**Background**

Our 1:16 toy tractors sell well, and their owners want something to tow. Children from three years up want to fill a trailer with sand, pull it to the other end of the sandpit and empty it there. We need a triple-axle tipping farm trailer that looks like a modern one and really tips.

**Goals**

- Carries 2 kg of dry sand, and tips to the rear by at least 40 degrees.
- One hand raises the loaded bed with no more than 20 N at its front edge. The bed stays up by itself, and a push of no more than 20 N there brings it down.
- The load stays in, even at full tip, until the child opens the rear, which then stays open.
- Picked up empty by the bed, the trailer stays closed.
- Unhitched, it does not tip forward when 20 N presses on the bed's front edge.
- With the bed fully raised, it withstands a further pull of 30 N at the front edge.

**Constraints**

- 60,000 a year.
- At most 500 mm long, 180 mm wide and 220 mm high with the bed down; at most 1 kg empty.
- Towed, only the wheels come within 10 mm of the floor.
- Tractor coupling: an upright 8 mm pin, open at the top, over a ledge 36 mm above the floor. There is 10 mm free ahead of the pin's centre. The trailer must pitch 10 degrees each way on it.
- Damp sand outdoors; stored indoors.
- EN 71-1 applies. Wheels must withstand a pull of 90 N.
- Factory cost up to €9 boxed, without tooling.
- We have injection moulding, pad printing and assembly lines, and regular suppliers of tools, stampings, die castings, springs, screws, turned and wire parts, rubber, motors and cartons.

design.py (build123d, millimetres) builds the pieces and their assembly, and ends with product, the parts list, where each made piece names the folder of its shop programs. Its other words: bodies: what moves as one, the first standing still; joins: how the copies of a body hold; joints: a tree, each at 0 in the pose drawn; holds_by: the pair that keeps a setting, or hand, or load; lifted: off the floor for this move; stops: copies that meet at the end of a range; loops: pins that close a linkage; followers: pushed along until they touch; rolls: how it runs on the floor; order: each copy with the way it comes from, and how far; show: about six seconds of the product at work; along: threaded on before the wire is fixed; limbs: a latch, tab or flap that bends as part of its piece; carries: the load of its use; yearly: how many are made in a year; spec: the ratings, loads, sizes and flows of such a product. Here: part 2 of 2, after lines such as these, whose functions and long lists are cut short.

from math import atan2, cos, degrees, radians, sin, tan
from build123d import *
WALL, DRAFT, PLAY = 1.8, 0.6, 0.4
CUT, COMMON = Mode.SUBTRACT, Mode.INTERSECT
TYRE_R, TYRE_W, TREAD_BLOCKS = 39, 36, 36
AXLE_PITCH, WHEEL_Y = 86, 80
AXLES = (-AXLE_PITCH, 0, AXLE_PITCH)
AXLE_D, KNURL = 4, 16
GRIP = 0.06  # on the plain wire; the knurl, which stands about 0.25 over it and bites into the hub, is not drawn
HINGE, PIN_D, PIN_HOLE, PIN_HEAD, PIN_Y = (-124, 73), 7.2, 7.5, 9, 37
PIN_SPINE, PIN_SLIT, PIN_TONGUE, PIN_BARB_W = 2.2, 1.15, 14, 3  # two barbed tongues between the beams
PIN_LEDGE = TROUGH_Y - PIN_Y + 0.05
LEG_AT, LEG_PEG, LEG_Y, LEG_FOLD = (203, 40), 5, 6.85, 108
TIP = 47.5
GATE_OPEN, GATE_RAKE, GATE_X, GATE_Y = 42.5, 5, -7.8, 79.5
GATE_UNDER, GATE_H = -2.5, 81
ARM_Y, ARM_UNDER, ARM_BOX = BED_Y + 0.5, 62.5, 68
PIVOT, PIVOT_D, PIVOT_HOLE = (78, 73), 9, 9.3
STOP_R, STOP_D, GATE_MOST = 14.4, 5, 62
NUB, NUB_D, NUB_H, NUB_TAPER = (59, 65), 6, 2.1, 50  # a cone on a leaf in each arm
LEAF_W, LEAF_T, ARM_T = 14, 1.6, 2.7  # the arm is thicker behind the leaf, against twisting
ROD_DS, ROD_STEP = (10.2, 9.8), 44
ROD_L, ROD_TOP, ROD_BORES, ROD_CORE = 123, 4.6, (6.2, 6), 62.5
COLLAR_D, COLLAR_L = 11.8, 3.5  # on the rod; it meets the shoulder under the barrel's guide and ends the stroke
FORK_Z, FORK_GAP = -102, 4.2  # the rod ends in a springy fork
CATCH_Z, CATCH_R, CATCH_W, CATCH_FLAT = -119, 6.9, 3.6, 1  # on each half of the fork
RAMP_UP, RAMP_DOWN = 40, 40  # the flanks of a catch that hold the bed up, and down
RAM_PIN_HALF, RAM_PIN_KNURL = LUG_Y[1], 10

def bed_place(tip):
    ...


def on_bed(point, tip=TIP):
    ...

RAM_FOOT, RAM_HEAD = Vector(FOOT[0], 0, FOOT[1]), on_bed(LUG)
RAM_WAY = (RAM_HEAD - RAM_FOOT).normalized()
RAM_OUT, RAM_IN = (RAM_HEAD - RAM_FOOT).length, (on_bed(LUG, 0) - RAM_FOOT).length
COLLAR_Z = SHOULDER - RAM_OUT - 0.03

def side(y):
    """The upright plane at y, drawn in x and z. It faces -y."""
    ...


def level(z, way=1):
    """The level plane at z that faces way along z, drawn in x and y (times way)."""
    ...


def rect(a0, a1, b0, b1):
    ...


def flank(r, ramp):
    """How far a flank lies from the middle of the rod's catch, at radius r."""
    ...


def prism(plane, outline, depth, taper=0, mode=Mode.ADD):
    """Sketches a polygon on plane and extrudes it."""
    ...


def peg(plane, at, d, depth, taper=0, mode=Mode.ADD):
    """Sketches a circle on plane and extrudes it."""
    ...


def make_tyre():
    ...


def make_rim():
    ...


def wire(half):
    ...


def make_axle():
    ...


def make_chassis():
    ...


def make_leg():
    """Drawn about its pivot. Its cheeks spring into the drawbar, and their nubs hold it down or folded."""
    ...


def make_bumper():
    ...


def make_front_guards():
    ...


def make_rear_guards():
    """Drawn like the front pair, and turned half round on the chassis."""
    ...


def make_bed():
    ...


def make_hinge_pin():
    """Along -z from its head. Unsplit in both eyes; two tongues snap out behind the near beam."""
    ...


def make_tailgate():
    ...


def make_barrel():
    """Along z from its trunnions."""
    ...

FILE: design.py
def make_rod():
    """Along -z from its pin. It goes into the barrel from the foot."""
    r = ROD_DS[1] / 2
    with BuildPart() as catches:
        with BuildSketch(Plane.XZ), Locations((0, CATCH_Z)):
            Polygon((r, -flank(r, RAMP_UP)), (CATCH_R, -CATCH_FLAT / 2), (CATCH_R, CATCH_FLAT / 2), (r, flank(r, RAMP_DOWN)), align=None)
        revolve(axis=Axis.Z)
        prism(level(-ROD_L), rect(-CATCH_R - 1, CATCH_R + 1, -CATCH_W / 2, CATCH_W / 2), ROD_L, mode=COMMON)
    with BuildPart() as rod:
        peg(level(-ROD_L), (0, 0), ROD_DS[0], ROD_L - ROD_STEP)
        peg(level(-ROD_STEP), (0, 0), ROD_DS[1], ROD_STEP + ROD_TOP)
        chamfer(rod.edges().group_by(Axis.Z)[-1], 0.5)
        peg(level(COLLAR_Z, -1), (0, 0), COLLAR_D, COLLAR_L)
        add(catches.part)
        peg(level(-ROD_L), (0, 0), ROD_BORES[0], ROD_CORE, DRAFT, CUT)
        peg(level(ROD_TOP, -1), (0, 0), ROD_BORES[1], ROD_CORE, DRAFT, CUT)
        peg(side(r), (0, 0), AXLE_D - GRIP, 2 * r, mode=CUT)
        with BuildSketch(Plane.XZ), Locations((0, -ROD_L)):
            SlotOverall(2 * (ROD_L + FORK_Z), FORK_GAP, rotation=90)
        extrude(amount=COLLAR_D / 2, taper=-DRAFT, both=True, mode=CUT)
    return rod.part


def make_ram_pin():
    """Of the axles' wire. It turns in the bed's lugs, and its knurled middle is pressed into the rod."""
    return wire(RAM_PIN_HALF)

def turned(point, angle):
    """Turns about the cross axis through a point in x and z."""
    return Pos(point[0], 0, point[1]) * Rot(0, angle, 0) * Pos(-point[0], 0, -point[1])


RAM_TURN = Rot(0, degrees(atan2(RAM_WAY.X, RAM_WAY.Z)), 0)
ROD_PLACE, GATE_PLACE = Pos(RAM_HEAD) * RAM_TURN, bed_place(TIP) * turned(PIVOT, GATE_OPEN)

if __name__ == "__main__":
    tyre, rim, axle = make_tyre(), make_rim(), make_axle()
    wheels = [Pos(x, way * WHEEL_Y, TYRE_R) * Rot(-90 * way, 0, 0) for x in AXLES for way in (-1, 1)]
    assembly = Compound(children=[
        Pos(0, 0, 0) * make_chassis(),  # Chassis-1
        Pos(0, 0, 0) * make_bumper(),  # Bumper-1
        Pos(LEG_AT[0], 0, LEG_AT[1]) * make_leg(),  # Parking leg-1
        Pos(AXLE_PITCH, 0, TYRE_R) * make_front_guards(),  # Front mudguards-1
        Pos(-AXLE_PITCH, 0, TYRE_R) * Rot(0, 0, 180) * make_rear_guards(),  # Rear mudguards-1
        bed_place(TIP) * make_bed(),  # Bed-1
        Pos(HINGE[0], -PIN_Y, HINGE[1]) * Rot(90, 0, 0) * make_hinge_pin(),  # Hinge pin-1
        GATE_PLACE * make_tailgate(),  # Tailgate-1
        Pos(RAM_FOOT) * RAM_TURN * make_barrel(),  # Ram barrel-1
        ROD_PLACE * make_rod(),  # Ram rod-1
        ROD_PLACE * Rot(90, 0, 0) * make_ram_pin(),  # Ram pin-1
        *[Pos(x, 0, TYRE_R) * Rot(90, 0, 0) * axle for x in AXLES],  # Axle
        *[place * rim for place in wheels],  # Rim
        *[place * tyre for place in wheels],  # Tyre
    ])

GREEN, YELLOW, SILVER = "#0fa84e plastic", "#f5b400 plastic", "#b9bbbe plastic"
AXLE_NAMES = ("rear", "middle", "front")
SIDES, HALVES = (("near", -1), ("far", 1)), (("lower", -1), ("upper", 1))
Y = [0, 1, 0]
product = {
    "name": "Toy tipping trailer",
    "yearly": 60000,
    "pieces": {
        **{name: {"folder": name.lower().replace(" ", "_"), "material": "ABS", "finish": finish} for name, finish in (
            ("Chassis", GREEN), ("Bumper", GREEN), ("Parking leg", GREEN), ("Hinge pin", GREEN),
            ("Bed", YELLOW), ("Tailgate", YELLOW), ("Rim", YELLOW),
            ("Front mudguards", SILVER), ("Rear mudguards", SILVER), ("Ram barrel", SILVER))},
        "Ram rod": {"folder": "ram_rod", "material": "acetal (POM)", "finish": SILVER},
        "Tyre": {"folder": "tyre", "material": "TPE", "finish": "black rubber"},
        "Axle": {"folder": "axle", "material": "cold-heading steel C10C", "finish": "zinc steel"},
        "Ram pin": {"folder": "ram_pin", "material": "cold-heading steel C10C", "finish": "zinc steel"},
    },
    "bodies": {
        # The hinge pin is free to turn in both bed and chassis
        "frame": ["Chassis-1", "Hinge pin-1"], "bed": ["Bed-1"], "gate": ["Tailgate-1"], "leg": ["Parking leg-1"],
        "barrel": ["Ram barrel-1"], "rod": ["Ram rod-1", "Ram pin-1"],
        **{f"{name} axle": [f"Axle-{k + 1}", *(f"{piece}-{2 * k + n}" for piece in ("Rim", "Tyre") for n in (1, 2))]
           for k, name in enumerate(AXLE_NAMES)},
    },
    "joins": [
        # Leg and tailgate snap into their pivots and still move; the axles also lock the mudguards on
        *[[copy, "Chassis-1", "snap"] for copy in ("Bumper-1", "Front mudguards-1", "Rear mudguards-1", "Parking leg-1", "Hinge pin-1")],
        ["Tailgate-1", "Bed-1", "snap"], ["Ram pin-1", "Ram rod-1", "press"],
        *[[f"Tyre-{n}", f"Rim-{n}", "snap"] for n in range(1, 7)],
        *[[f"Rim-{n}", f"Axle-{(n + 1) // 2}", "press"] for n in range(1, 7)],
    ],
    "joints": [
        # Both catches hold the bed, both leaves the tailgate and both cheeks the leg; holds_by names one of each
        {"name": "tip", "type": "hinge", "on": "frame", "moves": "bed", "at": [HINGE[0], 0, HINGE[1]], "axis": [0, -1, 0], "range": [-TIP, 0],
         "holds_by": ["upper catch", "Ram barrel-1"]},
        {"name": "gate", "type": "hinge", "on": "bed", "moves": "gate", "at": on_bed(PIVOT), "axis": Y, "range": [-GATE_OPEN, GATE_MOST - GATE_OPEN],
         "holds_by": ["near leaf", "Bed-1"]},
        {"name": "ram swing", "type": "hinge", "on": "bed", "moves": "rod", "at": RAM_HEAD, "axis": Y},  # the loop limits it to 65 degrees
        {"name": "ram", "type": "slide", "on": "rod", "moves": "barrel", "at": RAM_HEAD, "axis": -RAM_WAY, "range": [RAM_IN - RAM_OUT, 0]},
        {"name": "leg", "type": "hinge", "on": "frame", "moves": "leg", "at": [LEG_AT[0], 0, LEG_AT[1]], "axis": [0, -1, 0], "range": [0, LEG_FOLD],
         "holds_by": ["near cheek", "Chassis-1"], "lifted": True},
        *[{"name": f"{name} wheels", "type": "hinge", "on": "frame", "moves": f"{name} axle", "at": [x, 0, TYRE_R], "axis": Y}
          for name, x in zip(AXLE_NAMES, AXLES)],
    ],

    "limbs": [
        *[{"name": f"{name} catch", "of": "Ram rod-1", "box": [[min(way, 8 * way), -6, -ROD_L - 1], [max(way, 8 * way), 6, FORK_Z - FORK_GAP / 2]],
           "at": (ROD_PLACE * Pos(3.6 * way, 0, FORK_Z - FORK_GAP / 2)).position, "axis": [0, way, 0], "range": [0, 3.3]} for name, way in HALVES],
        # The arm and the bed's wall, tied by the barbed pivot, take about two thirds of each leaf's travel
        *[{"name": f"{name} leaf", "of": "Tailgate-1",
           "box": [[NUB[0] - 9, min(69.5 * way, 74.3 * way), NUB[1] - 4], [NUB[0] + 7, max(69.5 * way, 74.3 * way), GATE_H - 2.4]],
           "at": (GATE_PLACE * Pos(NUB[0], (ARM_Y + LEAF_T / 2) * way, GATE_H - 2.4)).position, "axis": GATE_PLACE.x_axis.direction * way,
           "range": [0, 6.2]} for name, way in SIDES],
        *[{"name": f"{name} tongue", "of": "Hinge pin-1",
           "box": [[-4, min(1.6 * way, 5 * way), PIN_LEDGE - PIN_TONGUE + 1], [4, max(1.6 * way, 5 * way), PIN_LEDGE + 0.5]],
           "at": [HINGE[0], PIN_TONGUE - 1 - PIN_LEDGE - PIN_Y, HINGE[1] + 2.9 * way], "axis": [way, 0, 0], "range": [0, 4.4]} for name, way in HALVES],
        *[{"name": f"{name} cheek", "of": "Parking leg-1", "box": [[-30, min(4.4 * way, 10 * way), -16], [10, max(4.4 * way, 10 * way), 10]],
           "at": [LEG_AT[0] - 14, LEG_Y * way, LEG_AT[1] - 16], "axis": [way, 0, 0], "range": [0, 9.6]} for name, way in SIDES],
    ],
    "followers": [
        {"joint": limb, "between": [limb, copy], "toward": -1}
        for kind, copy, pair in (("catch", "Ram barrel-1", HALVES), ("leaf", "Bed-1", SIDES), ("cheek", "Chassis-1", SIDES))
        for limb in (f"{name} {kind}" for name, _ in pair)
    ],
    "loops": [{"between": ["barrel", "frame"], "at": RAM_FOOT, "axis": Y}],
    "stops": [
        {"joint": "tip", "at": -TIP, "between": ["Bed-1", "Chassis-1"]},
        {"joint": "tip", "at": 0, "between": ["Ram rod-1", "Ram barrel-1"]},
        {"joint": "ram", "at": 0, "between": ["Ram rod-1", "Ram barrel-1"]},
        {"joint": "gate", "at": -GATE_OPEN, "between": ["Tailgate-1", "Bed-1"]},
        {"joint": "gate", "at": GATE_MOST - GATE_OPEN, "between": ["Tailgate-1", "Bed-1"]},
        {"joint": "leg", "at": 0, "between": ["Parking leg-1", "Chassis-1"]},
        {"joint": "leg", "at": LEG_FOLD, "between": ["Parking leg-1", "Chassis-1"]},
    ],
    "rolls": {"along": [1, 0, 0], "wheels": [[f"{name} wheels", f"Tyre-{2 * k + 1}"] for k, name in enumerate(AXLE_NAMES)]},
    "order": [
        {"put": ["Chassis-1"]},
        {"put": ["Parking leg-1"], "from": [0, 0, -1], "travel": 30},
        {"put": ["Bumper-1"], "from": [-1, 0, 0], "travel": 40},
        {"group": "ram", "steps": [{"put": ["Ram barrel-1"]}, {"put": ["Ram rod-1"], "from": -RAM_WAY, "travel": 210}]},
        {"put": ["@ram"], "from": [0, 0, 1], "travel": 60},
        {"put": ["Front mudguards-1"], "from": [0, 0, 1], "travel": 60},
        {"put": ["Bed-1"], "from": [-sin(radians(TIP)), 0, cos(radians(TIP))], "travel": 60},
        {"put": ["Hinge pin-1"], "from": [0, -1, 0], "travel": 130},
        {"put": ["Ram pin-1"], "from": [0, -1, 0], "travel": 90},
        {"put": ["Rear mudguards-1"], "from": [0, 0, -1], "travel": 80},
        # The tailgate's arms are sprung apart on the way, then pressed in until the barbs click
        {"put": ["Tailgate-1"], "from": [-sin(radians(TIP)), 0, cos(radians(TIP))], "travel": 80},
        {"put": ["Axle-1", "Axle-2", "Axle-3"], "from": [0, -1, 0], "travel": 160},
        *[step for n in range(1, 7) for step in (
            {"group": f"wheel {n}", "steps": [{"put": [f"Rim-{n}"]}, {"put": [f"Tyre-{n}"], "from": [0, (-1) ** n, 0], "travel": 45}]},
            {"put": [f"@wheel {n}"], "from": [0, (-1) ** n, 0], "travel": 50})],
    ],
    "show": [
        {"move": {"tip": -TIP, "gate": -GATE_OPEN}, "seconds": 1.5},
        {"move": {"roll": 150}, "seconds": 1.2},
        {"move": {"roll": 0}, "seconds": 1},
        {"move": {"gate": 0}, "seconds": 0.8},
        {"move": {"tip": 0}, "seconds": 1.5},
    ],
    "carries": [{"on": ["Bed-1"], "newtons": 20}],
    "spec": {
        "size": [None, 2 * WHEEL_Y, None], "grams": 890,
        "work": [{"drive": "tip", "by": "hand", "out": "ram", "travel": round(RAM_OUT - RAM_IN)}],
        "loads": [{"joint": "tip", "newtons": 15}, {"on": "Rim-1", "newtons": 90, "way": [0, -1, 0]}],
    },
}
